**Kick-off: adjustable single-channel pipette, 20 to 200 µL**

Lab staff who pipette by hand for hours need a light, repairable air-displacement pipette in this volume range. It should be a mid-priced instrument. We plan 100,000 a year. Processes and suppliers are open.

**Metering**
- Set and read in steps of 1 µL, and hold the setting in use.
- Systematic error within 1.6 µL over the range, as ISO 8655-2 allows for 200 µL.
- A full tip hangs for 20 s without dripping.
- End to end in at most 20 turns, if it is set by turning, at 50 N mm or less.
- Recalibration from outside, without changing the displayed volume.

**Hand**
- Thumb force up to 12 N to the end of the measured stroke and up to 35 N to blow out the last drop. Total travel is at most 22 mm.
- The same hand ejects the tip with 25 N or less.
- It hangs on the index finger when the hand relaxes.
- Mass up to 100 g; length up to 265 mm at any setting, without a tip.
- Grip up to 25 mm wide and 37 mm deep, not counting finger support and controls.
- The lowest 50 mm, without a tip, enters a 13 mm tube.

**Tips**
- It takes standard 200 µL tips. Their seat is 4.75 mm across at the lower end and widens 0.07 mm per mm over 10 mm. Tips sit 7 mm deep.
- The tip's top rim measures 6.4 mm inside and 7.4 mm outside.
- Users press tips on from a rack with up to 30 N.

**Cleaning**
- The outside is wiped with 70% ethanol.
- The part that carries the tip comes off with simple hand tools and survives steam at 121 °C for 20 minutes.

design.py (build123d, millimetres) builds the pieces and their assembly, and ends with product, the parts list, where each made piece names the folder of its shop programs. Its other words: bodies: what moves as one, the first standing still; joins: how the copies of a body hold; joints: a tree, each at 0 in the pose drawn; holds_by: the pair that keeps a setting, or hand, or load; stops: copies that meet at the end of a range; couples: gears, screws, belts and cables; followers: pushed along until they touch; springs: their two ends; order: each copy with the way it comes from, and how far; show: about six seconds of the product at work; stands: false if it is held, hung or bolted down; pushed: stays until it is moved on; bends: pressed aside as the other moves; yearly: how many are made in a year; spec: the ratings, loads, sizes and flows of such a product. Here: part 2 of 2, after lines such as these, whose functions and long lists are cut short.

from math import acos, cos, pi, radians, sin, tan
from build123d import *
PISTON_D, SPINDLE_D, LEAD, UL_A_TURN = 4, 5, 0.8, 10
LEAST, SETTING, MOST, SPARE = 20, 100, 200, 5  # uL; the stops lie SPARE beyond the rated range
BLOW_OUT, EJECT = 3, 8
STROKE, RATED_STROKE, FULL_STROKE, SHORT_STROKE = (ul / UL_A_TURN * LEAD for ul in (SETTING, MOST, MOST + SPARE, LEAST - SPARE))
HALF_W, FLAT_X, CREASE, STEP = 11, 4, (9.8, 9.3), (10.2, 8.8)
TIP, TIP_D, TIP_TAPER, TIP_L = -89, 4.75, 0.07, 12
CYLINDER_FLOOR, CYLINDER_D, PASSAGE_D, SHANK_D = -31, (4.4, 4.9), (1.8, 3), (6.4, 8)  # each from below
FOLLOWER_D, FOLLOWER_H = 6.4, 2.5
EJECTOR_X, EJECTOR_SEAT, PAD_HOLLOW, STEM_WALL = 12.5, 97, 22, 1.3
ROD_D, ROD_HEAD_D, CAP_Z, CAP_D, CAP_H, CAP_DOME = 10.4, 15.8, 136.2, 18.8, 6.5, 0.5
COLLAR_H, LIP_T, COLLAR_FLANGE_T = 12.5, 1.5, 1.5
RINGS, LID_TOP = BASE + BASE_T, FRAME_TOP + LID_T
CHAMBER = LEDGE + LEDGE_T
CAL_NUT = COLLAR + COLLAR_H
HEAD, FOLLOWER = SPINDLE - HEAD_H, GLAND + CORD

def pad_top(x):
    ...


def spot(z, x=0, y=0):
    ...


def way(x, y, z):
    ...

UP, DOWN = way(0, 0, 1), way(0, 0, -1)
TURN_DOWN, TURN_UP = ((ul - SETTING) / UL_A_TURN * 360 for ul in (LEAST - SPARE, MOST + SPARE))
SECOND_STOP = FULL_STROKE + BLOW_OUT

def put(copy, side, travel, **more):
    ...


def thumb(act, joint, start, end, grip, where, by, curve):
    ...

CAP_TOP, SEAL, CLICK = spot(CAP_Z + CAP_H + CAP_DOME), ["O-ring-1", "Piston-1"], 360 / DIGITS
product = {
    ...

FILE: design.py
    "stops": [
        {"joint": "plunger", "at": 0, "between": ["Stroke nut-1", "Handle-1"]},
        {"joint": "plunger", "at": SECOND_STOP, "between": ["Button rod-1", "Stop collar-1"]},  # once the collar stands on the ledge
        {"joint": "collar", "at": BLOW_OUT, "between": ["Stop collar-1", "Handle-1"]},
        {"joint": "volume", "at": TURN_DOWN, "between": ["Button rod-1", "Stroke nut-1"]},
        {"joint": "volume", "at": TURN_UP, "between": ["Spindle-1", "Stroke nut-1"]},
        {"joint": "calibration", "at": -360, "between": ["Calibration nut-1", "Handle-1"]},
        {"joint": "ejector", "at": 0, "between": ["Ejector sleeve-1", "Bottom closure-1"]},
        {"joint": "ejector", "at": EJECT, "between": ["Ejector pusher-1", "Handle-1"]},
    ],
    "couples": [{"follows": "units", "drive": "volume", "ratio": 1, "between": ["Units ring-1", "Spindle-1"]}],  # a sliding hexagon, not a gear pair
    "followers": [
        {"joint": "piston", "between": ["Piston head-1", "Spindle-1"], "toward": -1},
        {"joint": "collar", "between": ["Stop collar-1", "Button rod-1", "Calibration nut-1"], "toward": -1},
        {"joint": "first carry", "between": ["Carry pinion-1", "Units ring-1"], "pushed": True},
        {"joint": "tens", "between": ["Tens ring-1", "Carry pinion-1"], "pushed": True},
        {"joint": "second carry", "between": ["Carry pinion-2", "Tens ring-1"], "pushed": True},
        {"joint": "hundreds", "between": ["Hundreds ring-1", "Carry pinion-2"], "pushed": True},
    ],
    "bends": [["Click spring-1", "Units ring-1"]],
    "springs": [
        {"copy": "Return spring-1", "from": ["handle", spot(FOLLOWER + FOLLOWER_H)], "to": ["piston", spot(HEAD)]},
        {"copy": "Blow-out spring-1", "from": ["handle", spot(CHAMBER)], "to": ["collar", spot(CAL_NUT - COLLAR_FLANGE_T)]},
        {"copy": "Ejector spring-1", "from": ["handle", spot(LID_TOP, EJECTOR_X)], "to": ["ejector", spot(EJECTOR_SEAT, EJECTOR_X)]},
    ],
    "order": [  # the nuts and the cone are screwed in, the stroke nut to a gauged height that suits the counter's reading, and the rod is pressed on with the spindle backed from below
        {"put": ["Handle-1"]},
        {"group": "screw", "steps": [{"put": ["Spindle-1"]}, put("Stroke nut-1", UP, 30)]},
        put("@screw", DOWN, 115),
        {"group": "counter", "steps": [
            {"put": ["Counter frame-1"]}, put("Hundreds ring-1", UP, 35), put("Tens ring-1", UP, 25), put("Units ring-1", UP, 20),
            {"put": ["Carry pinion-1", "Carry pinion-2"], "from": way(1, 0, 0), "travel": 12},
            put("Pinion axle-1", UP, 40), put("Click spring-1", UP, 10), put("Counter lid-1", UP, 10)]},
        put("@counter", DOWN, 75),
        put("Bottom closure-1", DOWN, 30), put("Window-1", way(0, -1, 0), 10),
        {"group": "nut", "steps": [{"put": ["Calibration nut-1"]}, put("Brake ring-1", UP, 5)]},
        put("Blow-out spring-1", UP, 30), put("Stop collar-1", UP, 30), put("@nut", UP, 15), put("Button rod-1", UP, 30), put("Button cap-1", UP, 10),
        {"group": "piston", "steps": [{"put": ["Piston-1"]}, put("Piston head-1", UP, 10)]},
        # The cone stands upright with the free spring in it and the piston in the spring; the handle comes down over them and pushes the piston home
        {"group": "cylinder", "steps": [{"put": ["Tip cone-1"]}, put("O-ring-1", UP, 25), put("Seal follower-1", UP, 20), put("Return spring-1", UP, 20), put("@piston", UP, 65)]},
        put("@cylinder", DOWN, 55),
        put("Ejector spring-1", UP, 60), put("Ejector pusher-1", UP, 120), put("Ejector sleeve-1", DOWN, 110),
        put("Hook cover-1", UP, 10),
    ],
    "show": [
        {"move": {"volume": (MOST - SETTING) / UL_A_TURN * 360}, "seconds": 2.5},
        {"move": {"plunger": RATED_STROKE}, "seconds": 0.7},
        {"move": {"plunger": 0}, "seconds": 0.8},
        {"move": {"plunger": RATED_STROKE}, "seconds": 0.7},
        {"move": {"plunger": RATED_STROKE + BLOW_OUT}, "seconds": 0.4},
        {"move": {"plunger": 0}, "seconds": 0.5},
        {"move": {"ejector": EJECT}, "seconds": 0.4},
        {"move": {"ejector": 0}, "seconds": 0.4},
    ],
    "stands": False,
    "spec": {
        "grams": 90,
        "mates": [["Tip cone-1", "tip cone 200"]],
        "wetted": ["Tip cone-1", "O-ring-1", "Piston-1"],  # by vapour and splashes: only the tip holds the sample
        "meets": ["water", "ethanol", "autoclave"],
        "range_c": [4, 121],  # of the wetted pieces: only the unscrewed cone is autoclaved; the whole pipette works from 4 to 40
        "work": [{"drive": "plunger", "by": "finger", "out": "piston", "travel": SECOND_STOP}],
        "loads": [{"joint": "plunger", "newtons": 35}, {"joint": "ejector", "newtons": 25}, {"on": "Tip cone-1", "newtons": 30, "way": UP, "at": spot(TIP)}],
        "flows": [{"of": "air", "bar": 0.1, "in": spot(TIP + 1), "out": spot(CYLINDER_FLOOR + 1), "bore": 1.5}],
        "acts": [
            thumb("volume dial", "volume", 0, CLICK, "Button cap-1", spot(CAP_Z + CAP_H / 2, CAP_D / 2 - 0.5), [["Click spring-1", "Units ring-1"], ["Spindle-1", "Stroke nut-1"]],
                  [[0, 8], [7, 32], [11, 14], [26, 14], [30, -4], [CLICK, 8]]),
            {"act": "tip on", "mate": "tip 200", "from": 0, "to": 7, "grip": "Handle-1", "at": spot(LID_TOP, y=-HALF_W), "by": ["taper of the tip"],
             "curve": [[0, 0], [6.4, 0.5], [7, 15]], "source": "worked"},
            thumb("plunger first stop", "plunger", 0, FULL_STROKE, "Button cap-1", CAP_TOP, ["Return spring-1", SEAL], [[0, 7], [FULL_STROKE, 10]]),
            thumb("draw up", "plunger", FULL_STROKE, 0, "Button cap-1", CAP_TOP, ["Return spring-1", SEAL], [[FULL_STROKE, -6.5], [0, -4]]),
            thumb("plunger blow-out", "plunger", FULL_STROKE - 0.5, SECOND_STOP, "Button cap-1", CAP_TOP, ["Return spring-1", "Blow-out spring-1", SEAL],
                  [[FULL_STROKE - 0.5, 10], [FULL_STROKE, 10], [FULL_STROKE + 0.1, 24], [SECOND_STOP, 30]]),
            thumb("tip eject", "ejector", 0, EJECT, "Ejector pusher-1", spot(pad_top(20), 20), ["Ejector spring-1", "taper of the tip"],
                  [[0, 4], [2.1, 5], [2.3, 17], [2.9, 5.5], [EJECT, 9]]),
        ],
    },
}
